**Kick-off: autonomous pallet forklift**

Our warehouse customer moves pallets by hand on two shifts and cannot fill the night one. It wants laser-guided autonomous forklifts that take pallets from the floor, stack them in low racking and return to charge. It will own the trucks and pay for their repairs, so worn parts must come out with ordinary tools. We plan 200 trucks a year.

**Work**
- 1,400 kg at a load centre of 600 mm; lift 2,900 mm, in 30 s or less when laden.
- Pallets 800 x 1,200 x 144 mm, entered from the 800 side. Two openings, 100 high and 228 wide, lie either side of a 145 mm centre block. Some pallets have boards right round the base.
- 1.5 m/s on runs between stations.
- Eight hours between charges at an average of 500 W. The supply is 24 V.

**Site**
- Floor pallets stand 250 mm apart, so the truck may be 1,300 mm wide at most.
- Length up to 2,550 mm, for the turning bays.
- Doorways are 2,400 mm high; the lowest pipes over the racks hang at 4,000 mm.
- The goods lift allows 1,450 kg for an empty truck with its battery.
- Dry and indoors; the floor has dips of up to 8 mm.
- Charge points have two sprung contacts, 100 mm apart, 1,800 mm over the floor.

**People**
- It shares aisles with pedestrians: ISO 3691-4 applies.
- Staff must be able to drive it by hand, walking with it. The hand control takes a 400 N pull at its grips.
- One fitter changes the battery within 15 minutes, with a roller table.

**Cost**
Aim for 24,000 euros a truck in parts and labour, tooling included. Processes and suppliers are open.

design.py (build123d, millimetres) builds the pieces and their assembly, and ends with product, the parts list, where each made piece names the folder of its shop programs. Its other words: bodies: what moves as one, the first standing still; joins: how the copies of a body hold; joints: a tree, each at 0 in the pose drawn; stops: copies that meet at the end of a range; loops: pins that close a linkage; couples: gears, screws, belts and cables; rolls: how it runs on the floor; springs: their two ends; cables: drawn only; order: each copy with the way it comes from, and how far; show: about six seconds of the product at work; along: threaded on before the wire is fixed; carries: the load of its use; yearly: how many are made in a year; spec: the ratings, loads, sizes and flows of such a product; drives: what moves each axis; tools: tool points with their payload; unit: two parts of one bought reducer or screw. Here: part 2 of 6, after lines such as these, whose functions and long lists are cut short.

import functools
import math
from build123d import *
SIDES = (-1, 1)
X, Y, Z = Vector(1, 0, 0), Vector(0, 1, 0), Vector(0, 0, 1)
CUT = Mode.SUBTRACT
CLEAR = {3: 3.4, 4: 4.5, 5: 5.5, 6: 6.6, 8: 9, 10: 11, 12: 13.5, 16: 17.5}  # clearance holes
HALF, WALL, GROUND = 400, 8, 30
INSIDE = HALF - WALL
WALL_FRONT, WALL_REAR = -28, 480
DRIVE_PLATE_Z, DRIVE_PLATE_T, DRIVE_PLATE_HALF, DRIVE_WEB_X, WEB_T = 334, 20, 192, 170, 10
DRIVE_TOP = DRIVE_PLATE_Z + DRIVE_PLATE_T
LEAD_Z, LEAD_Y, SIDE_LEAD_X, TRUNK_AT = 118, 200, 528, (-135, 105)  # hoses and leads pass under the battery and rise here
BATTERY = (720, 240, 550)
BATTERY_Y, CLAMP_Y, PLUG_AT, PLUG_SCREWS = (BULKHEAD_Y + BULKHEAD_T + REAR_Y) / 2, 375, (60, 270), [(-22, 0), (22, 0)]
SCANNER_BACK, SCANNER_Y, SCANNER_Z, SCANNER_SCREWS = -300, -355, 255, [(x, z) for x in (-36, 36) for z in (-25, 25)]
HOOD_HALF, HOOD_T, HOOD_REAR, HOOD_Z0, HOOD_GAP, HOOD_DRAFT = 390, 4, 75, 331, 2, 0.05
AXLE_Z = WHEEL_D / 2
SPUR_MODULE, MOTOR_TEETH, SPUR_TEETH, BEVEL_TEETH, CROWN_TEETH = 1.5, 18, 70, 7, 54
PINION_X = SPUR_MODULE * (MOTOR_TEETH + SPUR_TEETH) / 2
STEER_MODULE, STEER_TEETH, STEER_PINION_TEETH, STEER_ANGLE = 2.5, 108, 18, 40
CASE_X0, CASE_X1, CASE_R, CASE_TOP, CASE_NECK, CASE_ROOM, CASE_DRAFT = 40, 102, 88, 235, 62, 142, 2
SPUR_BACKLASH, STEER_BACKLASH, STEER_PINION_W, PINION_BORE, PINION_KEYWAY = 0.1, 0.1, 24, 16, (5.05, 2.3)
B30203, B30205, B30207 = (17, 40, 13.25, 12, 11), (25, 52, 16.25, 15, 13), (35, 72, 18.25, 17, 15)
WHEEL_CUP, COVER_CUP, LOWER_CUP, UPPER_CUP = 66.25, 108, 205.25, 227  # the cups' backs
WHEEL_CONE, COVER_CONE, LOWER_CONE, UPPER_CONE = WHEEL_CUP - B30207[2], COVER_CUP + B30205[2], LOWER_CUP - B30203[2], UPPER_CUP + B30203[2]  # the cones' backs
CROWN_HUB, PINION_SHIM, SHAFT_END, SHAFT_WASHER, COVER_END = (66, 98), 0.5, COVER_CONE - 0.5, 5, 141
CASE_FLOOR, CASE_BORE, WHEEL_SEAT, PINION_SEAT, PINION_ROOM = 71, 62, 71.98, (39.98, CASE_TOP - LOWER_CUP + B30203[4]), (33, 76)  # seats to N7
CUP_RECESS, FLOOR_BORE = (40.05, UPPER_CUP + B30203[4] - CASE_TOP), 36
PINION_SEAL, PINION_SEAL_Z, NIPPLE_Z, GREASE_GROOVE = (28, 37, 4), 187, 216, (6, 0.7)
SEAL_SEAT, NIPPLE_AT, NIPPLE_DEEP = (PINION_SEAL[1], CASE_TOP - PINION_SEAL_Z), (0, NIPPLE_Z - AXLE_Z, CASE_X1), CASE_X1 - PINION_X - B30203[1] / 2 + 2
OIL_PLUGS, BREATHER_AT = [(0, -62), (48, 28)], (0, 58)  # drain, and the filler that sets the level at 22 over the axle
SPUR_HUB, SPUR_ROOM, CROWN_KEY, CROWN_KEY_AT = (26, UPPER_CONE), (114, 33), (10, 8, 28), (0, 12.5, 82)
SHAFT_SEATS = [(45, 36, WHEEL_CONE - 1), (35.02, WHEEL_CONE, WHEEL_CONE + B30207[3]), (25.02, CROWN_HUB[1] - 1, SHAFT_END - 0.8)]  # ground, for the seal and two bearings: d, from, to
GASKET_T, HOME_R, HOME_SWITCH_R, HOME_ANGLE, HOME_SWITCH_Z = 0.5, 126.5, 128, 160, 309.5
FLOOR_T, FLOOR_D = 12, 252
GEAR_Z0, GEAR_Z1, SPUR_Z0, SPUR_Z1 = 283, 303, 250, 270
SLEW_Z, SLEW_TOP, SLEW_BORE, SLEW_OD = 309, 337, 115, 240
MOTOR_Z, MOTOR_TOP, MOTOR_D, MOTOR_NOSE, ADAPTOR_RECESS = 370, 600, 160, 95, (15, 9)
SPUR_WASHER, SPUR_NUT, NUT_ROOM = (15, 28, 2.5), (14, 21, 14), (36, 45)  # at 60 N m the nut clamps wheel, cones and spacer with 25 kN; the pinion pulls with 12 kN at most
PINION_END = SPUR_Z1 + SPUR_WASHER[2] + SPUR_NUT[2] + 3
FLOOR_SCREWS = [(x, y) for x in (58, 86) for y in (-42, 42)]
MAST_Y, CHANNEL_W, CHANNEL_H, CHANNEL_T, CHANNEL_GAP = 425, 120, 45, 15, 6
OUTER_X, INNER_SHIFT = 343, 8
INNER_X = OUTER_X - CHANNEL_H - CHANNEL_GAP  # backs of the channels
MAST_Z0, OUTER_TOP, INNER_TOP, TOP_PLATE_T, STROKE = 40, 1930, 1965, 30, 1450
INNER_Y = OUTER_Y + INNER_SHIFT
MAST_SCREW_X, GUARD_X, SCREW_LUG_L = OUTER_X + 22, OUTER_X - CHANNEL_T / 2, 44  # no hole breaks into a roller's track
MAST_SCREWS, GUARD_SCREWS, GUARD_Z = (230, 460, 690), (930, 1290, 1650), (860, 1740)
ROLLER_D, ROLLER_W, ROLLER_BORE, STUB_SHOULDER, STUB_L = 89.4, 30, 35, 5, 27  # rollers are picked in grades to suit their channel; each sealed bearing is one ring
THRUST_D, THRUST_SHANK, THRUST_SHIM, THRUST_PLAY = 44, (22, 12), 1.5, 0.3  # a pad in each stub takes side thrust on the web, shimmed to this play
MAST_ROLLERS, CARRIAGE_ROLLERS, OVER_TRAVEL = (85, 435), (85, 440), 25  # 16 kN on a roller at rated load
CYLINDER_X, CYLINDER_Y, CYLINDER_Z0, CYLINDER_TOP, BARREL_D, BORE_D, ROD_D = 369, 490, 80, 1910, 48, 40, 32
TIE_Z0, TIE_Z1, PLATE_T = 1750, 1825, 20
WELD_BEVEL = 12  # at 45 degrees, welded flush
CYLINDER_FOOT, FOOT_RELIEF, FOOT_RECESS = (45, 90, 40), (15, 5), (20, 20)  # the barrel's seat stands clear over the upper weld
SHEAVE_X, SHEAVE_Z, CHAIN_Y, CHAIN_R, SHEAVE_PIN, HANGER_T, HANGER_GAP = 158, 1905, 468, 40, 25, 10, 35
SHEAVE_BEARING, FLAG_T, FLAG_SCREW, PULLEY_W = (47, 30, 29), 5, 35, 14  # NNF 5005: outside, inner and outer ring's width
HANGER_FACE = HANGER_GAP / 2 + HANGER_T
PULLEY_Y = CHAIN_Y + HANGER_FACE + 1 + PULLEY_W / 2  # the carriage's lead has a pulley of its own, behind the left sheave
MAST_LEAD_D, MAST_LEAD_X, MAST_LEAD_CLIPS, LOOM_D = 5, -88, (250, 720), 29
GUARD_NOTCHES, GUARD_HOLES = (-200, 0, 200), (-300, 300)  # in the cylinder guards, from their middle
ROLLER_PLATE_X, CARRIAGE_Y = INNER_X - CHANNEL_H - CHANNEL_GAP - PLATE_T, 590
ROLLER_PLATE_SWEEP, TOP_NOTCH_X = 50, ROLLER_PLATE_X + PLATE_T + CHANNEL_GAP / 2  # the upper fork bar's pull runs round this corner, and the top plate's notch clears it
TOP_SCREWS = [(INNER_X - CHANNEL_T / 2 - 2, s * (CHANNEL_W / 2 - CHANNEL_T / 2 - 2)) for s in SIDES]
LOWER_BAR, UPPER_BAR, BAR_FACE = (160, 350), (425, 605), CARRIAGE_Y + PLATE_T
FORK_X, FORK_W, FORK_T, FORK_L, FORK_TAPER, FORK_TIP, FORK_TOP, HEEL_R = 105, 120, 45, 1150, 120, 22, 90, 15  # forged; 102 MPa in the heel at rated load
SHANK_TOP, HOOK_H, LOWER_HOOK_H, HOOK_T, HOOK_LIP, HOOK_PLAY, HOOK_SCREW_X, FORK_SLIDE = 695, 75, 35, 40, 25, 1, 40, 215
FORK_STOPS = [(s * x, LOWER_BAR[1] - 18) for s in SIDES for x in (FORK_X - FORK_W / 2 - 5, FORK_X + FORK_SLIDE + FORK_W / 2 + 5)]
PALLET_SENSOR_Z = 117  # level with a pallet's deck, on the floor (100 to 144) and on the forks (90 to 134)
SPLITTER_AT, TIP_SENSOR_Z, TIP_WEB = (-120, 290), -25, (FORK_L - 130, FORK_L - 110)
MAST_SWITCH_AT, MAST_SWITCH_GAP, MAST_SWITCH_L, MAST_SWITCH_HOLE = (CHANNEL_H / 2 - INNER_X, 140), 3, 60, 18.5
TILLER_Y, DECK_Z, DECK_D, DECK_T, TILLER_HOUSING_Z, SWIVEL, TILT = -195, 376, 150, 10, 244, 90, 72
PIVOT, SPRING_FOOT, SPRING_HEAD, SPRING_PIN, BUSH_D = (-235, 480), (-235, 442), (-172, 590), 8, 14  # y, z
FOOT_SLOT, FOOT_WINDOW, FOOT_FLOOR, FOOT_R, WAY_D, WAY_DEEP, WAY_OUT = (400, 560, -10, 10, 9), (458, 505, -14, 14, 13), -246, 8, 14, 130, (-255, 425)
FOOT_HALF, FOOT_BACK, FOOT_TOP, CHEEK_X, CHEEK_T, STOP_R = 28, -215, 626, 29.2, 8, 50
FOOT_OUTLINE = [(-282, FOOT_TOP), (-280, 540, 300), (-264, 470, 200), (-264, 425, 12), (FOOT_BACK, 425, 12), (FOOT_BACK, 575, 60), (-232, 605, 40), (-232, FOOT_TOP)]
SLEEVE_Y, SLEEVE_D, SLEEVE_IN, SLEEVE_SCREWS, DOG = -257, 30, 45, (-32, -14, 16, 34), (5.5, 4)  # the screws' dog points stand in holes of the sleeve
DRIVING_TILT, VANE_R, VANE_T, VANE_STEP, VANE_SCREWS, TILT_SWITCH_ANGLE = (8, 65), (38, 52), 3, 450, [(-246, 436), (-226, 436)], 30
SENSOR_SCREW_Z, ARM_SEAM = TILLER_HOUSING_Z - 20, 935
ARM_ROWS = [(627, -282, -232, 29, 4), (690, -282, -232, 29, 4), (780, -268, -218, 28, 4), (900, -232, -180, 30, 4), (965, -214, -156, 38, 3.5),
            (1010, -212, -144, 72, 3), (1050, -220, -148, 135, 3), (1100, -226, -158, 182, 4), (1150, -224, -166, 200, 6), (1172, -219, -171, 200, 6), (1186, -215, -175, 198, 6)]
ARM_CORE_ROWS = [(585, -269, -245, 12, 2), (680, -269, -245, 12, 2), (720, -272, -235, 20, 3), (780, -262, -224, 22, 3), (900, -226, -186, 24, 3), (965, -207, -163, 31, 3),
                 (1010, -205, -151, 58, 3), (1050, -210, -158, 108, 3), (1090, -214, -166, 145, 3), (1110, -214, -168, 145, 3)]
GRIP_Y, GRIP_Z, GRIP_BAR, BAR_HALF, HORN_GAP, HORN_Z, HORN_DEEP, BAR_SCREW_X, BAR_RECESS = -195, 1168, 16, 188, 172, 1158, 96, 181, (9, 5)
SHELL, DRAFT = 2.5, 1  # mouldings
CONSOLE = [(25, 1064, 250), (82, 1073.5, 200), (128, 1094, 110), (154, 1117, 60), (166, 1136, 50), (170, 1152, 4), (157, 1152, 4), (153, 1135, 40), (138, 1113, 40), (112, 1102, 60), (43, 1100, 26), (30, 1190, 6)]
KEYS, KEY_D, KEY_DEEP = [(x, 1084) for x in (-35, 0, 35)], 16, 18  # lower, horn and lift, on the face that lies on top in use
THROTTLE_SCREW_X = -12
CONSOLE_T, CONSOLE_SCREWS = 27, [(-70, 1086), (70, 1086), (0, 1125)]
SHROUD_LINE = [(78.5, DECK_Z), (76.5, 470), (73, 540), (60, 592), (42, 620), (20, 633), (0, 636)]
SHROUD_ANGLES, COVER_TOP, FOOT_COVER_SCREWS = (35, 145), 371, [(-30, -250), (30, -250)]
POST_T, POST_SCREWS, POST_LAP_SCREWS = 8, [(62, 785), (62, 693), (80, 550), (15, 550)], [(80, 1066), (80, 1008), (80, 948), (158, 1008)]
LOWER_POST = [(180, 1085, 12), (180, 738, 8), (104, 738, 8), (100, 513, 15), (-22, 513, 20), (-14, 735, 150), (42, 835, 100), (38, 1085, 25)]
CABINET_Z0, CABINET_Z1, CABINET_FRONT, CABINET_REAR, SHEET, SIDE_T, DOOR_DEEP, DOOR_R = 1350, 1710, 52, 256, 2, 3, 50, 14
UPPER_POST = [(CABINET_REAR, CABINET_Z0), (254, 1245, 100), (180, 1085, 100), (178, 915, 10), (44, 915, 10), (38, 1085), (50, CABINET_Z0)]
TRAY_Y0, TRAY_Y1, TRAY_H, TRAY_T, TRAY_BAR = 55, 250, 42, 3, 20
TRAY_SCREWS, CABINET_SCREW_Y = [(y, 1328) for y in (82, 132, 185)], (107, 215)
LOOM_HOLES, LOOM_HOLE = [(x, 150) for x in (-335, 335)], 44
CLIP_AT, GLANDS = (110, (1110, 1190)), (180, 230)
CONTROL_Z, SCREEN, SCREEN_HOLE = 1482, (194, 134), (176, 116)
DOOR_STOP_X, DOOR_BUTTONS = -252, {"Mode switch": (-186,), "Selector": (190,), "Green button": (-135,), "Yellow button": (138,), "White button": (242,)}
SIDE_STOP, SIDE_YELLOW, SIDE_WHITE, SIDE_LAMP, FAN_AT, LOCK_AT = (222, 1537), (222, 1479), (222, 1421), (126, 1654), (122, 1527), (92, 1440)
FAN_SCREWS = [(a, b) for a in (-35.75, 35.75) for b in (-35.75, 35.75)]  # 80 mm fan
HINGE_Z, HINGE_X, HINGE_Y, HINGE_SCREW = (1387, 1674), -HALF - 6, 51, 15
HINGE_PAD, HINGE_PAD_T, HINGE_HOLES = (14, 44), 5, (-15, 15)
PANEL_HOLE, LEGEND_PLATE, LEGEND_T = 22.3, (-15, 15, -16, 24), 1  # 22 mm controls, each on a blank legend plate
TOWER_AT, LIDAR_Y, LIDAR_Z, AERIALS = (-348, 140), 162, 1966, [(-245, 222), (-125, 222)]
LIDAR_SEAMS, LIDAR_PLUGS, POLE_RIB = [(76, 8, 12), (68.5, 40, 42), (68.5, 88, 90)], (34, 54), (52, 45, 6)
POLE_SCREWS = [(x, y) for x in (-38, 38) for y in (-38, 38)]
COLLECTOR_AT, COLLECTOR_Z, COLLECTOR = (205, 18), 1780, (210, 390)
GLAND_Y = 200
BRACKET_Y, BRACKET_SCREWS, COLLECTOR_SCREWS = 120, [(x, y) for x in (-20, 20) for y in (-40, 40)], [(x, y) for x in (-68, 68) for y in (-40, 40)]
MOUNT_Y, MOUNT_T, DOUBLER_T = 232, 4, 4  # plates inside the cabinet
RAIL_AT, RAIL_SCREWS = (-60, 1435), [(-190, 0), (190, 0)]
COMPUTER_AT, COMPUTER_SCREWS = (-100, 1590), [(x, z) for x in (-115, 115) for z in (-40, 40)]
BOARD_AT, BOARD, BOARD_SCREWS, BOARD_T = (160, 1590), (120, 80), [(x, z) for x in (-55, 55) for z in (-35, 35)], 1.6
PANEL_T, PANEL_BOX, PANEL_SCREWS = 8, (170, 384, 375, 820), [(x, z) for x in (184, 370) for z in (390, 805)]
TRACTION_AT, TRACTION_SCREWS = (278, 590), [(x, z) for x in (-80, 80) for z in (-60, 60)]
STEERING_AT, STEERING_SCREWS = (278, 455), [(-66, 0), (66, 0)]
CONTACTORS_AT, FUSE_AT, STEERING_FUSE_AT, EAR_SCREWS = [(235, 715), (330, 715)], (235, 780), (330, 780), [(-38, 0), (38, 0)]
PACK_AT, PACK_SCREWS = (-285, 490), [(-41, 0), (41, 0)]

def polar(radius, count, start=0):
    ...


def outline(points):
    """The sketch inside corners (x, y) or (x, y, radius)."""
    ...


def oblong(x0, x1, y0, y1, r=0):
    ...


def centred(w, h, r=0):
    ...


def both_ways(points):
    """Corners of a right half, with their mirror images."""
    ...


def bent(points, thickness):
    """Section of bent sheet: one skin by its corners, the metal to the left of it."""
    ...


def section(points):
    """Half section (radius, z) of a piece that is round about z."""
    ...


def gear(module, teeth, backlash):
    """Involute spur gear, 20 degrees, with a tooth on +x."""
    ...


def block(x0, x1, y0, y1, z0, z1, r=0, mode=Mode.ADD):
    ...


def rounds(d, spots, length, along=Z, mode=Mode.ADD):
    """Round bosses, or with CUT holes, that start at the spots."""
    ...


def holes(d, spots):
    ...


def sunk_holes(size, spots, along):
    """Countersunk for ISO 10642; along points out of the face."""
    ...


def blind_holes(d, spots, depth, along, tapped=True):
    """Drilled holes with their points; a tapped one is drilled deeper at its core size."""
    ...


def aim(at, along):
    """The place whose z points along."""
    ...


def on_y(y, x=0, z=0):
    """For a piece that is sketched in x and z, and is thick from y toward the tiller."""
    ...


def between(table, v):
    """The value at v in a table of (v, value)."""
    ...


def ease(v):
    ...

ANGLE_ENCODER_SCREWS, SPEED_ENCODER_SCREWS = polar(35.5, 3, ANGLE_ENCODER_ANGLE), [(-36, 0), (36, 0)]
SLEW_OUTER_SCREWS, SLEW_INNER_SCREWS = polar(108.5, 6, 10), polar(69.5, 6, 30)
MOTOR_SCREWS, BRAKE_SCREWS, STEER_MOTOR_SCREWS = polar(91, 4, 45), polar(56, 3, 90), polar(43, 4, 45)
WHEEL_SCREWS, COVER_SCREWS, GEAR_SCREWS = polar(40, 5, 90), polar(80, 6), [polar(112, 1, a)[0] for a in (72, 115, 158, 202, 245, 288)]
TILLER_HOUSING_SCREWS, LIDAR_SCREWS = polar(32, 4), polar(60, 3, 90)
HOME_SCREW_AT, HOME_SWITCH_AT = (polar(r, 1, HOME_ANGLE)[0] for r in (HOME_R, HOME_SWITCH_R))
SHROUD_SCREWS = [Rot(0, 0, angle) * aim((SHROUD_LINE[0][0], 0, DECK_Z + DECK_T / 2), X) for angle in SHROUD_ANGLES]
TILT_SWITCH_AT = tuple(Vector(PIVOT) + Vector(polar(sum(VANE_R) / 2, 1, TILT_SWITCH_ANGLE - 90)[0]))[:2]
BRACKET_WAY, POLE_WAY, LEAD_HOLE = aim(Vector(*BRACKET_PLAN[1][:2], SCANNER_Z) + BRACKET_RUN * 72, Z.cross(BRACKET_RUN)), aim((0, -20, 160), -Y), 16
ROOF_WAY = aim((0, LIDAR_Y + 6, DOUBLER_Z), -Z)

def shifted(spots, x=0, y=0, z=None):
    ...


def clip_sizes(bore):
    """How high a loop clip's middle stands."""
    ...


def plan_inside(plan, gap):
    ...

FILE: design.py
def make_cylinder_foot():
    """Welded to the channel's back in a bevel above and one below, which see 28 MPa under the cylinder's 16.7 kN."""
    reach, width, height = CYLINDER_FOOT
    root, land = OUTER_X - CYLINDER_X, height - FOOT_RELIEF[1]
    with BuildPart() as foot:
        block(root, root + reach, -width / 2, width / 2, 0, height)
        block(root, root + FOOT_RELIEF[0], -width, width, land, height, mode=CUT)
        chamfer(foot.faces().sort_by(Axis.X)[0].edges().filter_by(Axis.Y), WELD_BEVEL)
        holes(CLEAR[12], [(0, 0)])
        rounds(FOOT_RECESS[0], [(0, 0, 0)], FOOT_RECESS[1], Z, CUT)
    return foot.part


def make_cylinder_collar():
    with BuildPart() as collar:
        extrude(outline([(OUTER_X - CYLINDER_X, -38), (36, -38, 34), (36, 38, 34), (OUTER_X - CYLINDER_X, 38)]), 12)
        holes(BARREL_D + 0.8, [(0, 0)])
        block(-30, 0, -14, 14, 0, 12, mode=CUT)
    return collar.part


def make_cylinder_guard():
    with BuildPart() as guard:
        extrude(bent([(HALF, WALL_REAR + 2), (HALF, 530, 12), (OUTER_X, 530)], 5), 320, both=True)
        for z in GUARD_NOTCHES:
            block(INSIDE, HALF, WALL_REAR, WALL_REAR + 9, z - 15, z + 15, mode=CUT)
        rounds(8, [(INSIDE, WALL_REAR + 20, z) for z in GUARD_HOLES], WALL, X, CUT)
    return guard.part


def make_anchor_lug():
    end = PULLEY_Y - MAST_Y + 15
    with BuildPart() as lug:
        extrude(outline([(-24, 0), (24, 0), (24, end, 20), (-24, end, 20)]), PLATE_T)
        holes(CLEAR[16], [(0, CHAIN_Y - MAST_Y)])
        holes(12, [(0, PULLEY_Y - MAST_Y)])  # the lead's gland
    return lug.part


def make_mast_guard():
    with BuildPart() as guard:
        extrude(oblong(-GUARD_X - 14, GUARD_X + 14, *GUARD_Z, 10), 3)
        holes(9, [(s * GUARD_X, z) for s in SIDES for z in GUARD_SCREWS])
    return guard.part


def make_top_plate():
    with BuildPart() as plate:
        extrude(outline(both_ways([(96, 430, 40), (116, 520, 20), (TOP_NOTCH_X, 520, 10), (TOP_NOTCH_X, 565, 8), (315, 565, 8), (398, 510, 30), (398, 385, 30), (285, 312, 80)])), TOP_PLATE_T)
        holes(CLEAR[12], [(s * CYLINDER_X, CYLINDER_Y) for s in SIDES])
        holes(CLEAR[10], [(s * x, INNER_Y + y) for s in SIDES for x, y in TOP_SCREWS])
    return plate.part


def make_inner_tie():
    with BuildPart() as tie:
        extrude(oblong(CHANNEL_H - INNER_X, INNER_X - CHANNEL_H, MAST_Z0, 90), CHANNEL_T)
    return tie.part


def make_sheave_hanger():
    with BuildPart() as hanger:
        extrude(outline([(-40, INNER_TOP - SHEAVE_Z), (-32, -32, 28), (32, -32, 28), (40, INNER_TOP - SHEAVE_Z)]), HANGER_T)
        holes(SHEAVE_PIN, [(0, 0)])
        holes(6, [(0, FLAG_SCREW)])
    return hanger.part


def make_sheave():
    seat, shoulder = SHEAVE_BEARING[0] / 2 - 0.01, -SHEAVE_BEARING[2] / 2  # N7
    rim = [(45, 16), (46, 15), (46, 12), (CHAIN_R - 6, 12)]
    with BuildPart() as sheave:
        revolve(section([(seat - 2, -16), (seat - 2, shoulder), (seat, shoulder), (seat, 15.5), (seat + 0.5, 16), *rim, *((r, -z) for r, z in rim[::-1])]))
    return sheave.part


def grooved_pin(d, grip, groove, width):
    """Half section of a pin with a circlip groove at each end of its grip."""
    half = [(d / 2, grip / 2), (groove / 2, grip / 2), (groove / 2, grip / 2 + width), (d / 2, grip / 2 + width), (d / 2, grip / 2 + width + 2.5), (d / 2 - 0.8, grip / 2 + width + 3.3), (0, grip / 2 + width + 3.3)]
    return section(half + [(r, -z) for r, z in half[::-1]])


def make_sheave_pin():
    r, z0, z1 = SHEAVE_PIN / 2 - 0.015, -HANGER_FACE - 1, HANGER_FACE + FLAG_T + 4
    with BuildPart() as pin:
        revolve(section([(0, z0), (r - 1, z0), (r, z0 + 1), (r, z1 - 1), (r - 1, z1), (0, z1)]))
        blind_holes(8, [(0, 0, z0)], 18, Z)  # for the lead's pulley
    return pin.part


def make_pin_flag():
    with BuildPart() as flag:
        extrude(outline([(-20, -20, 15), (20, -20, 15), (10, FLAG_SCREW + 10, 8), (-10, FLAG_SCREW + 10, 8)]), FLAG_T)
        holes(SHEAVE_PIN + 0.1, [(0, 0)])
        holes(CLEAR[6], [(0, FLAG_SCREW)])
    return flag.part


def make_roller_stub():
    r, bore, floor = ROLLER_BORE / 2 + 0.015, THRUST_SHANK[0] / 2, STUB_L - THRUST_SHANK[1]
    with BuildPart() as stub:
        revolve(section([(0, 0), (24, 0), (24, STUB_SHOULDER), (r, STUB_SHOULDER), (r, STUB_L - 1), (r - 1, STUB_L), (bore + 0.5, STUB_L), (bore, STUB_L - 0.5), (bore, floor), (0, floor)]))
    return stub.part


def make_thrust_pad():
    r, shank, back = THRUST_D / 2, THRUST_SHANK[0] / 2 + 0.04, STUB_L + THRUST_SHIM
    tip, face = back - THRUST_SHANK[1], CHANNEL_GAP + CHANNEL_H - CHANNEL_T - THRUST_PLAY
    with BuildPart() as pad:
        revolve(section([(0, tip), (shank - 1, tip), (shank, tip + 1), (shank, back), (r, back), (r, face - 1.5), (r - 1.5, face), (0, face)]))
    return pad.part


def make_roller_plate():
    low, high = LOWER_BAR[0] + HOOK_LIP + 5, UPPER_BAR[1] - HOOK_LIP - 5
    foot, top = CARRIAGE_ROLLERS[0] - 35, INNER_TOP - STROKE - OVER_TRAVEL
    with BuildPart() as plate:
        extrude(outline([(CARRIAGE_Y, low), (CARRIAGE_Y, high), (570, high), (570, top, ROLLER_PLATE_SWEEP), (442, top, 20), (442, foot, 20), (530, foot, 15), (530, 100, 20), (562, low, 10)]), PLATE_T)
    return plate.part


def make_chain_lug():
    plate, end = ROLLER_PLATE_X - SHEAVE_X - CHAIN_R, PULLEY_Y - CHAIN_Y + 15
    with BuildPart() as lug:
        extrude(outline([(plate, -24), (plate, end), (-24, end, 20), (-24, -24, 20)]), PLATE_T)
        holes(CLEAR[16], [(0, 0)])
        holes(12, [(0, PULLEY_Y - CHAIN_Y)])  # the lead's gland
    return lug.part


def make_lower_fork_bar():
    with BuildPart() as bar:
        extrude(outline(both_ways([(20, PALLET_SENSOR_Z - 20, 12), (20, LOWER_BAR[0], 8), (HALF, LOWER_BAR[0], 5), (HALF, LOWER_BAR[1], 5)])), PLATE_T)  # the sensor's tab
        holes(10, FORK_STOPS)
        holes(18, [(0, PALLET_SENSOR_Z)])
        holes(5, shifted(EAR_SCREWS, *SPLITTER_AT))
    return bar.part


def make_upper_fork_bar():
    with BuildPart() as bar:
        extrude(oblong(-HALF, HALF, *UPPER_BAR, 5), PLATE_T)
    return bar.part


def make_wire_lug():
    with BuildPart() as lug:
        extrude(outline([(25, CARRIAGE_Y), (-25, CARRIAGE_Y), (-12, CHAIN_Y - 12, 8), (12, CHAIN_Y - 12, 8)]), WALL)
        holes(4, [(0, CHAIN_Y)])
    return lug.part


def make_fork_hook(upper):
    """It lies on the edge of a fork bar, whose face is x = 0, and reaches behind it.

    It is as wide as the shank, and welded in a bevel on three sides; the seat stays free. The upper one's welds see 41 MPa at 1.25 times the rated load."""
    back, height = -PLATE_T - HOOK_PLAY, HOOK_H if upper else LOWER_HOOK_H
    with BuildPart() as hook:
        extrude(outline([(0, 0), (0, height), (-HOOK_T, height), (-HOOK_T, -HOOK_LIP), (back, -HOOK_LIP), (back, 0)]), FORK_W / 2, both=True)
        chamfer(hook.faces().sort_by(Axis.X)[-1].edges().sort_by(Axis.Y)[1:], WELD_BEVEL)
        if upper:
            rounds(10, [(back, -HOOK_LIP / 2, s * HOOK_SCREW_X) for s in SIDES], HOOK_T, -X, CUT)
    return hook.part


# ---------------------------------------------------------------- drive unit

@functools.cache
def housing_body(stock=0):
    """The outside of the gear housing as cast, about the wheel shaft (z), with its neck toward +y; the cover's face is the parting."""
    def rim(z):
        less = (CASE_X1 - z) * math.tan(math.radians(CASE_DRAFT))
        r, top, neck = CASE_R - less, CASE_TOP - AXLE_Z, CASE_NECK - less
        ends = [(neck, top, z)] + [(neck, top + stock + 2 - less, z)] * (stock > 0)
        side, other = (Vector(*polar(r, 1, a)[0], z) for a in (18, 162))
        return Wire([Edge.make_three_point_arc(other, (0, -r, z), side), *Wire.make_polygon([side, *ends, *((-x, y, z) for x, y, z in ends[::-1]), other], close=False).edges()])
    return Solid.make_loft([rim(CASE_X0), rim(CASE_X1 + stock)], ruled=True)


def make_gear_housing():
    top = CASE_TOP - AXLE_Z
    with BuildPart() as housing:
        add(housing_body())
        rounds(CASE_ROOM, [(0, 0, CASE_FLOOR)], CASE_X1, Z, CUT)
        holes(CASE_BORE, [(0, 0)])
        rounds(WHEEL_SEAT, [(0, 0, CASE_X0)], WHEEL_CUP - CASE_X0, Z, CUT)  # bearing 30207 and the seal
        for d, depth in (PINION_SEAT, SEAL_SEAT, PINION_ROOM):  # bearings 30203, and the seal under them
            rounds(d, [(0, top, PINION_X)], depth, -Y, CUT)
        blind_holes(6, [NIPPLE_AT], NIPPLE_DEEP, -Z)
        blind_holes(6, shifted(COVER_SCREWS, z=CASE_X1), 14, -Z)
        blind_holes(10, [(y, top, x) for x, y in FLOOR_SCREWS], 20, -Y)
    return housing.part


def make_housing_cover():
    r, seat = CASE_ROOM / 2 - 0.03, B30205[1] / 2 - 0.01  # bearing 30205 and the cap, N7
    cup, end = (z - CASE_X1 - GASKET_T for z in (COVER_CUP, COVER_END))
    with BuildPart() as cover:
        revolve(section([(seat + 0.5, end), (33, end), (42, 10), (CASE_R - 1, 10), (CASE_R, 9), (CASE_R, 0), (r, 0), (r, -3), (r - 1, -4), (22.5, -4), (22.5, cup), (seat, cup), (seat, end - 0.5)]))
        holes(CLEAR[6], COVER_SCREWS)
        holes(12, [*OIL_PLUGS, BREATHER_AT])
    return cover.part


def make_cover_gasket():
    with BuildPart() as gasket:
        rounds(2 * CASE_R, [(0, 0, 0)], GASKET_T)
        holes(CASE_ROOM + 0.4, [(0, 0)])
        holes(CLEAR[6], COVER_SCREWS)
    return gasket.part


def make_wheel_shaft():
    seal, wheel, cover = ([(d / 2, z0), (d / 2, z1)] for d, z0, z1 in SHAFT_SEATS)
    with BuildPart() as shaft:
        revolve(section([(0, 12), (24, 12), (24.9, 13), (24.9, 22), (53, 22), (54, 23), (54, 35), (53, 36), *seal, (21.5, WHEEL_CONE), *wheel, (17.49, CROWN_HUB[0]),
                         (17.49, CROWN_HUB[1] - 2), (16.5, CROWN_HUB[1] - 1), *cover, (11.7, SHAFT_END), (0, SHAFT_END)]))
        holes(12, WHEEL_SCREWS)
        blind_holes(10, [(0, 0, SHAFT_END)], 22, -Z)
        for angle in (0, 180):
            extrude(Rot(0, 0, angle) * Pos(CROWN_KEY_AT) * Plane.XZ.location * centred(CROWN_KEY[0], CROWN_KEY[2], 4.99), -CROWN_KEY[1], mode=CUT)
    return shaft.part


def make_wheel_spacer():
    """Faced to length at assembly; it sets the preload of the wheel shaft's bearings."""
    z0, z1 = CROWN_HUB[1], COVER_CONE - B30205[3]
    with BuildPart() as spacer:
        revolve(section([(12.55, z0), (20.5, z0), (20.5, z0 + 4), (15.5, z0 + 7), (15.5, z1), (12.55, z1)]))
    return spacer.part


def make_bearing_spacer():
    """Between the pinion's cups, faced so that the gear floor nips them; its groove and holes lead the grease in."""
    bore, r, floor = 17.5, 19.95, 19.95 - GREASE_GROOVE[1]
    low, high = (NIPPLE_Z + s * GREASE_GROOVE[0] / 2 for s in SIDES)
    with BuildPart() as spacer:
        revolve(section([(bore, LOWER_CUP), (r - 0.5, LOWER_CUP), (r, LOWER_CUP + 0.5), (r, low), (floor, low), (floor, high), (r, high), (r, UPPER_CUP - 0.5), (r - 0.5, UPPER_CUP), (bore, UPPER_CUP)]))
        rounds(3, [(-r, 0, NIPPLE_Z)], 2 * r, X, CUT)
    return spacer.part


def make_cone_spacer():
    """Ground to length at assembly; it sets the preload of the pinion's bearings."""
    z0, z1 = LOWER_CONE + B30203[3], UPPER_CONE - B30203[3]
    with BuildPart() as spacer:
        revolve(section([(8.6, z0), (11, z0), (11, z1 - 1), (10.5, z1), (8.6, z1)]))
    return spacer.part


def make_gear_floor():
    with BuildPart() as floor:
        rounds(FLOOR_D - 0.12, [(0, 0, 0)], FLOOR_T)  # the rim is its pilot in the steering gear
        holes(FLOOR_BORE, [(PINION_X, 0)])
        rounds(CUP_RECESS[0], [(PINION_X, 0, 0)], CUP_RECESS[1], Z, CUT)  # the upper bearing is the pilot
        sunk_holes(10, shifted(FLOOR_SCREWS, z=FLOOR_T), Z)
        holes(CLEAR[8], GEAR_SCREWS)
    return floor.part


def keyed_bore(z0, z1):
    """To DIN 6885."""
    holes(PINION_BORE, [(0, 0)])
    block(0, PINION_BORE / 2 + PINION_KEYWAY[1], -PINION_KEYWAY[0] / 2, PINION_KEYWAY[0] / 2, z0, z1, mode=CUT)


def make_spur_wheel():
    """It and both pinion bearings run in grease; under the pinion's seal the bevel set runs in oil."""
    with BuildPart() as wheel:
        extrude(Pos(0, 0, SPUR_Z0) * gear(SPUR_MODULE, SPUR_TEETH, SPUR_BACKLASH), SPUR_Z1 - SPUR_Z0)
        rounds(SPUR_HUB[0], [(0, 0, SPUR_HUB[1])], SPUR_Z0 - SPUR_HUB[1])
        keyed_bore(SPUR_HUB[1], SPUR_Z1)
    return wheel.part


def make_steering_gear():
    low, pilot = CASE_TOP + FLOOR_T, SLEW_BORE / 2 - 0.02
    with BuildPart() as ring:
        revolve(section([(0, low), (FLOOR_D / 2, low), (FLOOR_D / 2, low - 3), (130, low - 3), (130, GEAR_Z0 + 1), (86, GEAR_Z0 + 1), (86, SLEW_Z), (pilot, SLEW_Z), (pilot, SLEW_Z + 3), (pilot - 1, SLEW_Z + 4), (0, SLEW_Z + 4)]))
        extrude(Pos(0, 0, GEAR_Z0) * gear(STEER_MODULE, STEER_TEETH, STEER_BACKLASH), GEAR_Z1 - GEAR_Z0)
        holes(60, [(0, 0)])
        for d, depth in (SPUR_ROOM, NUT_ROOM):
            rounds(d, [(PINION_X, 0, low)], depth, Z, CUT)
        blind_holes(8, shifted(SLEW_INNER_SCREWS, z=SLEW_Z), 20, -Z)
        blind_holes(8, shifted(GEAR_SCREWS, z=low), 16, Z)
        blind_holes(5, shifted([HOME_SCREW_AT], z=GEAR_Z1), 12, -Z)  # a screw's head is the home switch's target
    return ring.part


def make_steering_pinion():
    with BuildPart() as pinion:
        extrude(gear(STEER_MODULE, STEER_PINION_TEETH, STEER_BACKLASH), STEER_PINION_W)
        keyed_bore(0, STEER_PINION_W)
    return pinion.part


def make_motor_adaptor():
    pilot = SLEW_BORE / 2 - 0.02
    with BuildPart() as adaptor:
        revolve(section([(MOTOR_NOSE / 2, SLEW_TOP - 4), (pilot - 1, SLEW_TOP - 4), (pilot, SLEW_TOP - 3), (pilot, SLEW_TOP), (84, SLEW_TOP), (84, 357), (99, 357), (100, 358), (100, MOTOR_Z), (MOTOR_NOSE / 2 + 1, MOTOR_Z), (MOTOR_NOSE / 2, MOTOR_Z - 1)]))
        holes(CLEAR[8], SLEW_INNER_SCREWS)
        rounds(ADAPTOR_RECESS[0], shifted(SLEW_INNER_SCREWS, z=MOTOR_Z), ADAPTOR_RECESS[1], -Z, CUT)
        holes(8, MOTOR_SCREWS)
    return adaptor.part


# ---------------------------------------------------------------- tiller

def make_tiller_housing():
    h, seat = DRIVE_PLATE_Z - TILLER_HOUSING_Z, 23.49  # bearings 6005, N7
    with BuildPart() as housing:
        revolve(section([(24, 0), (39, 0), (40, 1), (40, h - 1), (39, h), (24, h), (seat, h - 0.5), (seat, h - 12), (20.5, h - 12), (20.5, 12), (seat, 12), (seat, 0.5)]))
        blind_holes(6, shifted(TILLER_HOUSING_SCREWS, z=h), 14, -Z)
        blind_holes(4, [(s * 32, 0, 0) for s in SIDES], 12, Z)
    return housing.part


def make_tiller_spindle():
    z, r = TILLER_HOUSING_Z, 12.505  # bearings 6005, k5
    with BuildPart() as spindle:
        revolve(section([(7, z - 26), (11.7, z - 26), (r, z - 25), (r, z - 1.3), (11.95, z - 1.3), (11.95, z), (r, z), (r, DRIVE_PLATE_Z), (15.5, DRIVE_PLATE_Z), (15.5, DECK_Z), (12.4, DECK_Z), (12.4, DECK_Z + 8), (7, DECK_Z + 8)]))
    return spindle.part


def make_tiller_deck():
    with BuildPart() as deck:
        rounds(DECK_D, [(0, 0, 0)], DECK_T)
        holes(25.1, [(0, 0)])
        for angle in SHROUD_ANGLES:
            spot = Vector(*polar(DECK_D / 2, 1, angle)[0])
            blind_holes(4, [spot + Z * DECK_T / 2], 12, -spot.normalized())
    return deck.part


def make_tiller_cheek():
    z = DECK_Z + DECK_T
    with BuildPart() as cheek:
        extrude(outline([(-245, z), (-150, z), (SPRING_HEAD[0] + 12, SPRING_HEAD[1] + 12, 12), (-192, SPRING_HEAD[1] + 12, 20), (-252, 520, 30), (-252, 450, 60)]), CHEEK_T)
        holes(12.1, [PIVOT])
        holes(SPRING_PIN, [SPRING_HEAD])
        holes(12, [TILT_SWITCH_AT, (TILLER_Y, 412)])
    return cheek.part


def make_tiller_foot():
    with BuildPart() as foot:
        extrude(outline(FOOT_OUTLINE), FOOT_HALF, both=True)
        fillet([e for face in foot.faces().filter_by(Plane.XY) for e in face.edges() if e.center().Y < FOOT_TOP - 1], FOOT_R)
        holes(BUSH_D, [PIVOT])
        holes(SPRING_PIN, [SPRING_FOOT])
        extrude(Plane.YZ.offset(FOOT_FLOOR) * oblong(*FOOT_SLOT), 50, mode=CUT)  # the gas spring's slot
        rounds(SLEEVE_D, [(SLEEVE_Y, FOOT_TOP, 0)], SLEEVE_IN, -Y, CUT)
        rounds(WAY_D, [(SLEEVE_Y, FOOT_TOP, 0)], WAY_DEEP, -Y, CUT)  # cable way
        extrude(Plane.YZ.offset(FOOT_FLOOR + 1) * oblong(*FOOT_WINDOW), -50, mode=CUT)
        rounds(10, [(*WAY_OUT, 0)], 40, Y, CUT)
        rounds(8, [(SLEEVE_Y, FOOT_TOP + z, 0) for z in SLEEVE_SCREWS[:2]], FOOT_HALF, Z, CUT)
        block(FOOT_OUTLINE[0][0], FOOT_BACK + 1, WAY_OUT[1] - 1, VANE_STEP, FOOT_HALF - VANE_T, FOOT_HALF, mode=CUT)  # the vane's seat
        blind_holes(4, shifted(VANE_SCREWS, z=FOOT_HALF - VANE_T), 9, -Z)
    return foot.part


def make_tilt_vane():
    first, last = (TILT_SWITCH_ANGLE - 90 - tilt for tilt in DRIVING_TILT)
    inner, outer = ([Vector(PIVOT) + Vector(polar(r, 1, angle)[0]) for angle in (first, (first + last) / 2, last)] for r in VANE_R)
    sector = Wire([Edge.make_three_point_arc(*inner), Edge.make_line(inner[2], outer[2]), Edge.make_three_point_arc(*outer[::-1]), Edge.make_line(outer[0], inner[0])])
    with BuildPart() as vane:
        extrude(Face(sector), VANE_T, dir=Z)
        sunk_holes(4, shifted(VANE_SCREWS, z=VANE_T), Z)
    return vane.part


def make_tiller_sleeve():
    r = SLEEVE_D / 2 - 0.05
    with BuildPart() as sleeve:
        revolve(section([(10, 0), (r - 1, 0), (r, 1), (r, 2 * SLEEVE_IN - 1), (r - 1, 2 * SLEEVE_IN), (10, 2 * SLEEVE_IN)]))
        rounds(DOG[0] + 0.1, [(0, 0, SLEEVE_IN + z) for z in SLEEVE_SCREWS], r + 1, X, CUT)
    return sleeve.part


def make_pivot_pin():
    with BuildPart() as pin:
        revolve(grooved_pin(11.96, 2 * (CHEEK_X + CHEEK_T) + 0.6, 11.5, 1.3))
    return pin.part


def arm_loft(rows, count=30):
    """A smooth solid through level sections, with draft from x = 0."""
    wires = []
    for k in range(count + 1):
        z = rows[0][0] + (rows[-1][0] - rows[0][0]) * k / count
        front, back, half, power = (sum(between([(r[0], r[n]) for r in rows], z + d) for d in (-12, 0, 12)) / 3 if 0 < k < count else rows[-bool(k)][n] for n in range(1, 5))
        lean, edges = 0.021 * half, []
        for s in SIDES:
            turns = [math.pi * n / 200 for n in range(201)]
            rise = [abs(math.sin(t)) ** (2 / power) if 0 < t < turns[-1] else 0 for t in turns]
            fine = Wire.make_polygon([(s * half * r, (front + back) / 2 + ((back - front) / 2 - lean * r) * math.copysign(abs(math.cos(t)) ** (2 / power), math.cos(t)), z) for t, r in zip(turns, rise)], close=False)
            shares = [0.5 + 0.5 * math.copysign(abs(n / 8 - 1) ** (1 + half / 400), n - 8) for n in range(17)]
            edges.append(Edge.make_spline([fine.position_at(u) for u in shares], parameters=shares))
        wires.append(Wire(edges))
    return Solid.make_loft(wires)


def horn_gap(less=0):
    """The opening between the horns, in x and z."""
    a, b = HORN_GAP - less, HORN_DEEP - less
    bowl = Edge.make_ellipse(a, b, Plane((0, HORN_Z, 0)), 180, 360)
    return Face(Wire([bowl, *Wire.make_polygon([(a, HORN_Z), (a, 1240), (-a, 1240), (-a, HORN_Z)], close=False).edges()]))


@functools.cache
def arm_skin():
    level = Pos(0, 0, ARM_SEAM) * centred(200, 600)
    with BuildPart() as skin:
        add(arm_loft(ARM_ROWS))
        waist = (skin.part & level).face()
        extrude(level - scale(waist, 0.96, about=waist.center(), mode=Mode.PRIVATE), 1, both=True, mode=CUT)  # the seam under the head
    return skin.part


@functools.cache
def arm_core():
    with BuildPart() as core:
        add(arm_loft(ARM_CORE_ROWS, 20))
        extrude(Plane.XZ.offset(130) * horn_gap(), 120)
        block(-BAR_HALF - 1, BAR_HALF + 1, GRIP_Y - 8.5, GRIP_Y + 8.5, GRIP_Z - GRIP_BAR / 2, 1240)
    return core.part


def make_tiller_arm():
    with BuildPart() as arm:
        add(arm_skin())
        add(arm_core(), mode=CUT)
        blind_holes(SLEEVE_D, [(0, SLEEVE_Y, FOOT_TOP)], SLEEVE_IN + 3, Z)
        rounds(8, [(0, SLEEVE_Y, FOOT_TOP + z) for z in SLEEVE_SCREWS[2:]], 35, X, CUT)
        blind_holes(5, [(s * BAR_SCREW_X, GRIP_Y, GRIP_Z - GRIP_BAR / 2) for s in SIDES], 12, -Z)
    return arm.part


def make_grip_bar():
    with BuildPart() as bar:
        rounds(GRIP_BAR, [(-BAR_HALF, 0, 0)], 2 * BAR_HALF, X)
        holes(CLEAR[5], [(s * BAR_SCREW_X, 0) for s in SIDES])
        rounds(BAR_RECESS[0], [(s * BAR_SCREW_X, 0, GRIP_BAR / 2) for s in SIDES], BAR_RECESS[1], -Z, CUT)
    return bar.part


def cones(d, spots, length, along, mode=Mode.ADD):
    """Moulded bosses, or with CUT recesses, that narrow by their draft from the spots on."""
    with Locations(*(aim(spot, along) for spot in spots)):
        Cone(d / 2, d / 2 - length * math.tan(math.radians(DRAFT)), length, align=(Align.CENTER, Align.CENTER, Align.MIN), mode=mode)


def console_hull(front):
    with BuildPart() as hull:
        extrude(Pos(0, 0, CONSOLE_T) * outline(both_ways(CONSOLE)), -CONSOLE_T, taper=DRAFT)
        fillet(hull.faces().sort_by(Axis.Z)[0].edges(), 2)
        if not front:
            cones(10, shifted(CONSOLE_SCREWS, z=0), CONSOLE_T - SHELL, Z, CUT)
    return hull.part

def make_console(front):
    """Half of the head's console; sketched in x and z, its face on z = 0."""
    room, floor = Face(outline(both_ways(CONSOLE)).outer_wire().offset_2d(-SHELL)), shifted(CONSOLE_SCREWS, z=SHELL)
    with BuildPart() as shell:
        add(console_hull(front))
        extrude(Pos(0, 0, CONSOLE_T) * room, SHELL - CONSOLE_T, taper=DRAFT, mode=CUT)
        cones(8 if front else 14, floor, CONSOLE_T - SHELL, Z)
        rounds(22.2, [(-60, GRIP_Z, CONSOLE_T)], 120, X, CUT)  # grips the throttle's sleeve
        for z, half, deep in ((CONSOLE[-1][1], 6.5, 6.2), (CONSOLE[0][1], 22, 14)):  # for the belly button and the cable
            extrude(Pos(0, z, CONSOLE_T) * centred(2 * half, 14), -deep, taper=2 * DRAFT, mode=CUT)
        if front:
            cones(3.7, shifted(CONSOLE_SCREWS, z=CONSOLE_T), CONSOLE_T - SHELL, -Z, CUT)
        else:
            cones(10, shifted(CONSOLE_SCREWS, z=0), CONSOLE_T - SHELL, Z, CUT)
            holes(4.6, CONSOLE_SCREWS)
            holes(KEY_D + 0.2, KEYS)
    return shell.part


def shroud_hull(wall=0):
    line = [(max(r - wall * (z < 625), 0), z - wall * ease((z - 560) / 60)) for r, z in SHROUD_LINE]
    curve = Edge.make_spline([(r, 0, z) for r, z in line], [(-0.02, 0, 1), (-1, 0, 0)])
    return Solid.revolve(Face(Wire([curve, *Wire.make_polygon([(0, 0, line[-1][1]), (0, 0, line[0][1]), (line[0][0], 0, line[0][1])], close=False).edges()])), 360, Axis.Z.reverse())


def shroud_moulding():
    with BuildPart() as shroud:
        add(shroud_hull())
        add(shroud_hull(3), mode=CUT)
        extrude(Pos(0, 0, 640) * oblong(-FOOT_HALF - 2, FOOT_HALF + 2, -100, FOOT_BACK - TILLER_Y + 3, 3), -280, taper=-DRAFT, mode=CUT)
    return shroud.part


def make_tiller_shroud():
    with BuildPart() as shroud:
        add(shroud_moulding())
        for place in SHROUD_SCREWS:
            sunk_holes(4, [place.position], Plane(place).z_dir)
    return shroud.part


def foot_cover_hull(wall=0):
    with BuildPart() as hull:
        extrude(Pos(0, 0, HOOD_Z0 + 1) * oblong(wall - 58, 58 - wall, wall - 290, -236 - wall, 14 - wall), COVER_TOP - HOOD_Z0 - 1 - wall, taper=2 * DRAFT)
        fillet(hull.faces().sort_by(Axis.Z)[-1].edges(), 8 - wall)
        cones(10 + 2 * wall, shifted(FOOT_COVER_SCREWS, z=COVER_TOP), COVER_TOP - DRIVE_TOP - SHELL + wall, -Z, CUT)
    return hull.part


def make_foot_cover():
    with BuildPart() as cover:
        add(foot_cover_hull())
        add(foot_cover_hull(SHELL), mode=CUT)
        extrude(Pos(0, 0, HOOD_Z0) * oblong(-49, 49, -256, -220), DRIVE_TOP - HOOD_Z0, taper=3 * DRAFT, mode=CUT)  # the drive plate's nose
        holes(CLEAR[5], FOOT_COVER_SCREWS)
    return cover.part


# ---------------------------------------------------------------- posts and cabinet

def make_lower_post(side):
    with BuildPart() as post:
        extrude(outline(LOWER_POST), POST_T)
        sunk_holes(8, shifted(POST_SCREWS + POST_LAP_SCREWS, z=POST_T * (side > 0)), Z * side)
    return post.part


def make_upper_post(side):
    with BuildPart() as post:
        extrude(outline(UPPER_POST), POST_T)
        extrude(oblong(86, 128, 1218, 1297, 10), POST_T, mode=CUT)
        holes(8, POST_LAP_SCREWS)
        holes(5, [(CLIP_AT[0] + clip_sizes(LOOM_D)[1], z) for z in CLIP_AT[1]])  # for the loom's clips
        sunk_holes(8, shifted(TRAY_SCREWS, z=POST_T * (side > 0)), Z * side)
    return post.part


def make_tray():
    with BuildPart() as tray:
        extrude(Plane.YZ * bent([(TRAY_Y1, -TRAY_H), (TRAY_Y1, 0, 7), (TRAY_Y0, 0, 7), (TRAY_Y0, -TRAY_H)], TRAY_T), INSIDE - 0.5, both=True)
        holes(CLEAR[8], [(s * (INSIDE - TRAY_BAR / 2), y) for s in SIDES for y in CABINET_SCREW_Y])
        holes(LOOM_HOLE, LOOM_HOLES)
    return tray.part


def make_tray_bar():
    top = CABINET_Z0 - TRAY_T
    with BuildPart() as bar:
        extrude(oblong(TRAY_Y0 + 8, TRAY_Y1 - 8, top - 38, top), TRAY_BAR)
        holes(8, TRAY_SCREWS)
        blind_holes(8, [(y, top, TRAY_BAR / 2) for y in CABINET_SCREW_Y], 18, -Y)
    return bar.part


def make_cabinet_shell():
    with BuildPart() as shell:
        extrude(Plane.YZ * bent([(CABINET_FRONT, CABINET_Z0), (CABINET_REAR, CABINET_Z0, 4), (CABINET_REAR, CABINET_Z1, 4), (CABINET_FRONT, CABINET_Z1)], SHEET), HALF - SIDE_T, both=True)
        floor, roof = CABINET_Z0, CABINET_Z1 - SHEET
        rounds(CLEAR[8], [(s * (INSIDE - TRAY_BAR / 2), y, floor) for s in SIDES for y in CABINET_SCREW_Y], SHEET, Z, CUT)
        rounds(LOOM_HOLE, shifted(LOOM_HOLES, z=floor), SHEET, Z, CUT)
        rounds(PANEL_HOLE, [(*TOWER_AT, roof)], SHEET, Z, CUT)
        rounds(LEAD_HOLE, [ROOF_WAY.position], DOUBLER_T + SHEET, Z, CUT)
        rounds(6.5, shifted(AERIALS, z=roof), SHEET, Z, CUT)
        rounds(CLEAR[6], shifted(POLE_SCREWS, 0, LIDAR_Y, roof) + shifted(BRACKET_SCREWS, COLLECTOR_AT[0], BRACKET_Y, roof), SHEET, Z, CUT)
        rounds(PANEL_HOLE, [(x, GLAND_Y, roof) for x in GLANDS], SHEET, Z, CUT)
    return shell.part


def make_cabinet_side(side):
    with BuildPart() as plate:
        extrude(outline([(CABINET_FRONT, CABINET_Z0), (CABINET_REAR, CABINET_Z0, 4), (CABINET_REAR, CABINET_Z1, 4), (CABINET_FRONT, CABINET_Z1)]), SIDE_T)
        holes(PANEL_HOLE, [SIDE_STOP, SIDE_YELLOW, SIDE_WHITE, SIDE_LAMP] + [LOCK_AT] * (side > 0))
        holes(76, [FAN_AT])
        holes(CLEAR[4], shifted(FAN_SCREWS, *FAN_AT))
        if side < 0:
            holes(CLEAR[4], [(HINGE_Y + HINGE_SCREW, z + d) for z in HINGE_Z for d in HINGE_HOLES])
    return plate.part


def make_hinge_pad():
    with BuildPart() as pad:
        extrude(centred(*HINGE_PAD, 2), HINGE_PAD_T)
        holes(4, [(0, z) for z in HINGE_HOLES])
    return pad.part


def make_roof_doubler():
    with BuildPart() as plate:
        extrude(oblong(SIDE_T - HALF, HALF - SIDE_T, CABINET_FRONT + 8, AERIALS[0][1] - 10), DOUBLER_T)
        block(GLANDS[0] - 22, GLANDS[1] + 22, GLAND_Y - 22, CABINET_REAR, 0, DOUBLER_T, 8, CUT)
        holes(46, [TOWER_AT])
        holes(LEAD_HOLE, [tuple(ROOF_WAY.position)[:2]])
        holes(CLEAR[6], shifted(POLE_SCREWS, 0, LIDAR_Y) + shifted(BRACKET_SCREWS, COLLECTOR_AT[0], BRACKET_Y))
    return plate.part


def make_mounting_plate():
    rear = CABINET_REAR - SHEET
    with BuildPart() as plate:
        extrude(Plane.YZ * bent([(rear, 1685), (MOUNT_Y, 1685, 2 * MOUNT_T), (MOUNT_Y, 1375, 2 * MOUNT_T), (rear, 1375)], MOUNT_T), 300, both=True)
        for d, spots in ((4, shifted(RAIL_SCREWS, *RAIL_AT) + shifted(COMPUTER_SCREWS, *COMPUTER_AT)), (3, shifted(BOARD_SCREWS, *BOARD_AT))):
            rounds(d, [(x, MOUNT_Y, z) for x, z in spots], MOUNT_T, Y, CUT)
    return plate.part


DOOR_PLAN = [(-HALF, DOOR_DEEP), (-HALF, 0, DOOR_R), (HALF, 0, DOOR_R), (HALF, DOOR_DEEP)]


def make_door():
    with BuildPart() as door:
        extrude(Pos(0, 0, CABINET_Z0) * bent(DOOR_PLAN, SHEET), CABINET_Z1 - CABINET_Z0)
        extrude(on_y(SHEET, 0, CONTROL_Z) * centred(*SCREEN_HOLE, 2), SHEET, mode=CUT)
        rounds(PANEL_HOLE, [(x, 0, CONTROL_Z) for xs in ((DOOR_STOP_X,), *DOOR_BUTTONS.values()) for x in xs], SHEET, Y, CUT)
        rounds(CLEAR[4], [(-HALF, HINGE_Y - HINGE_SCREW, z + d) for z in HINGE_Z for d in HINGE_HOLES], SHEET, X, CUT)
    return door.part


def make_door_cap():
    with BuildPart() as cap:
        extrude(plan_inside(DOOR_PLAN, SHEET), SHEET)
    return cap.part


def make_door_keeper():
    with BuildPart() as keeper:
        extrude(oblong(HALF - 36, HALF - SHEET, LOCK_AT[1] + 1, LOCK_AT[1] + 31), SIDE_T)
    return keeper.part


def make_lidar_pole():
    with BuildPart() as pole:
        block(-20, 20, -20, 20, 0, LIDAR_Z - CABINET_Z1 - 12, 4)
        block(-17, 17, -17, 17, 0, LIDAR_Z - CABINET_Z1 - 12, 1, CUT)
        rounds(LEAD_HOLE, [POLE_WAY.position], 3, Y, CUT)
    return pole.part


def make_pole_rib():
    reach, drop, thickness = POLE_RIB
    with BuildPart() as rib:
        extrude(outline([(0, 0), (-reach, 0), (-reach, -8), (-12, -12, 25), (-8, -drop), (0, -drop)]), thickness)
    return rib.part


def make_pole_foot():
    with BuildPart() as foot:
        extrude(centred(100, 100, 8), 6)
        holes(32, [(0, 0)])
        holes(6, POLE_SCREWS)
    return foot.part


def make_lidar_plate():
    with BuildPart() as plate:
        rounds(166, [(0, 0, 0)], 6)
        holes(CLEAR[6], LIDAR_SCREWS)
    return plate.part


def make_collector_bracket():
    h = COLLECTOR_Z - CABINET_Z1
    with BuildPart() as bracket:
        extrude(Plane.XZ * bent([(-85, h - 3), (-48, h - 3, 4), (-48, 0, 7), (48, 0, 7), (48, h - 3, 4), (85, h - 3)], 3), 60, both=True)
        holes(CLEAR[6], BRACKET_SCREWS + COLLECTOR_SCREWS)
    return bracket.part


def make_power_panel():
    with BuildPart() as panel:
        extrude(oblong(*PANEL_BOX, 6), PANEL_T)
        holes(CLEAR[8], PANEL_SCREWS)
        holes(5, shifted(TRACTION_SCREWS, *TRACTION_AT) + shifted(STEERING_SCREWS, *STEERING_AT))
        holes(5, [spot for unit in (*CONTACTORS_AT, FUSE_AT, STEERING_FUSE_AT) for spot in shifted(EAR_SCREWS, *unit)])
    return panel.part


def make_output_board():
    with BuildPart() as board:
        extrude(centred(*BOARD), BOARD_T)
        holes(3.2, BOARD_SCREWS)
    return board.part


# ---------------------------------------------------------------- bought parts

BRAKE_H, PACK_BLOCK, PORTS, TANK_SCREWS = 48, 110, [(-18, 26), (18, 46)], [(x, z) for x in (-47, 47) for z in (9, 135)]
PACK_DEEP, VALVE_X, VALVE_H, VALVE_THREAD = 144, 35, 60, (19.05, 1.588, 14)  # the blocking valve's cavity is SAE 08, 3/4-16 UNF
G38, G38_PITCH = 16.66, 1.337  # G3/8 to ISO 228
SPOT_FACE = (24, 3.5)  # the flat on which a port's seal is clamped, to ISO 1179
PORT_Y, BLEED_AT = SPOT_FACE[1] - BARREL_D / 2, (0, -BARREL_D / 2 - 0.5, CYLINDER_TOP - 15)
ADAPTOR_L, SPEED_SCREW_Z = 79, 34
# Tapped holes of bought units: size, mouths, way in, depth, and the pitch if it is fine
TAPPED = {
    "Slewing ring outer": [(8, shifted(SLEW_OUTER_SCREWS, z=SLEW_TOP), -Z, SLEW_TOP - SLEW_Z)],
    "Traction motor": [(6, shifted(BRAKE_SCREWS, z=MOTOR_TOP), -Z, 16)],
    "Spur nut": [(SPUR_NUT[0], [(0, 0, 0)], Z, SPUR_NUT[2], 1.5)],
    "Steering motor shaft": [(6, [(0, 0, GEAR_Z0 - 1.5)], Z, 18)],
    "Brake": [(4, shifted(SPEED_ENCODER_SCREWS, z=BRAKE_H), -Z, 8)],
    "Speed encoder hub": [(4, [(12, 0, SPEED_SCREW_Z)], -X, 7)],
    "Tiller sensor hub": [(4, [(19, 0, SENSOR_SCREW_Z)], -X, 7)],
    "Fork": [(18, [(0, TIP_WEB[1], TIP_SENSOR_Z)], -Y, TIP_WEB[1] - TIP_WEB[0], 1)],
    "Hose nut": [(16, [(0, 0, ADAPTOR_L - 9)], Z, 9, 1.5)],
    "Key nut": [(KEY_D, [(0, 0, 0)], Z, 3, 1)],
    "Cylinder barrel": [(12, [(0, 0, CYLINDER_Z0)], Z, 24), (G38, [(0, PORT_Y, LEAD_Z)], Y, 14, G38_PITCH), (5, [BLEED_AT], Y, 7.5)],
    "Cylinder rod": [(12, [(0, 0, INNER_TOP)], -Z, 24)],
    "Battery": [(8, [(-BATTERY[0] / 2, CLAMP_Y - BATTERY_Y, 45)], X, 16), (6, shifted(PLUG_SCREWS, PLUG_AT[0], PLUG_AT[1] - BATTERY_Y, BATTERY[2]), -Z, 16)],
    **dict.fromkeys(("Home switch nut", "Tilt switch nut"), [(12, [(0, 0, 0)], Z, 4, 1)]),
    **dict.fromkeys(("Fork sensor nut", "Pallet sensor nut", "Mast switch nut"), [(18, [(0, 0, 0)], Z, 4, 1)]),
    "Power pack": [(10, shifted(PACK_SCREWS, z=0), Z, 22), (6, [(x, -40, z) for x, z in TANK_SCREWS], Y, 14), (G38, [(PACK_BLOCK / 2, y, z) for y, z in PORTS], -X, 14, G38_PITCH),
                   (VALVE_THREAD[0], [(VALVE_X, 0, PACK_DEEP)], -Z, VALVE_THREAD[2] + 3, VALVE_THREAD[1])],
    "Throttle": [(5, [(THROTTLE_SCREW_X, 0, -20)], Z, 13)],
    "Safety scanner": [(5, shifted(SCANNER_SCREWS, z=0), Z, 10)],
    "Lidar": [(6, shifted(LIDAR_SCREWS, z=0), Z, 14)],
    "Collector carrier": [(6, shifted(COLLECTOR_SCREWS, 0, BRACKET_Y - COLLECTOR_AT[1], 0), Z, 8)],
    "Fan": [(4, shifted(FAN_SCREWS, z=0), -Z, 25)],
    **dict.fromkeys(("Side contact block", "Door contact block"), [(22, [(0, 0, 0)], -Z, 20, 1.5)]),
    "Panel nut": [(22, [(0, 0, 0)], -Z, 6, 1.5)],
    "Disconnect knob": [(22, [(0, 0, 0)], Z, 16, 1.5)],
    "Board standoff": [(3, [(0, 0, 10)], -Z, 7)],
}
PANEL_THREAD = (22, 1.5, 0, -20)
# Outside threads: size, pitch, from z, to z
THREADED = {
    **dict.fromkeys(("Stop button", "Door stop button", "Mode switch", "Selector", "Side yellow button", "Side white button", "Green button", "Yellow button", "White button", "Amber lamp", "Tower base", "Door lock", "Cable gland"), PANEL_THREAD),
    "Disconnect switch": (22, 1.5, 0, 20), "Fixed chain anchor": (16, 2, -75, 45), "Moving chain anchor": (16, 2, -75, 45), "Home switch": (12, 1, 0, 60), "Tilt switch": (12, 1, 0, 28),
    "Fork sensor": (18, 1, 0, 56), "Pallet sensor": (18, 1, 0, 56), "Mast switch": (18, 1, 0, MAST_SWITCH_L), "Wire end": (4, 0.7, 0, 8), "Oil plug": (12, 1.5, 0, -10), "Aerial": (6, 1, 0, -10), "Board standoff": (3, 0.5, 0, -6),
    "Hose fitting": (G38, G38_PITCH, 0, -12), "Port adaptor": [(G38, G38_PITCH, 0, -12), (16, 1.5, ADAPTOR_L - 11, ADAPTOR_L)], "Breather": (12, 1.5, 0, -10), "Lead gland": (12, 1.5, 0, -8),
    "Head key": (KEY_D, 1, 0, -12), "Sleeve screw": (8, 1.25, 0, DOG[1] - 16), "Blocking valve": (*VALVE_THREAD[:2], 0, -VALVE_THREAD[2]),
    "Bevel pinion": (SPUR_NUT[0], 1.5, SPUR_Z1, PINION_END), "Grease nipple": (6, 1, 0, -6), "Bleed screw": (5, 0.8, 0, -6),
}
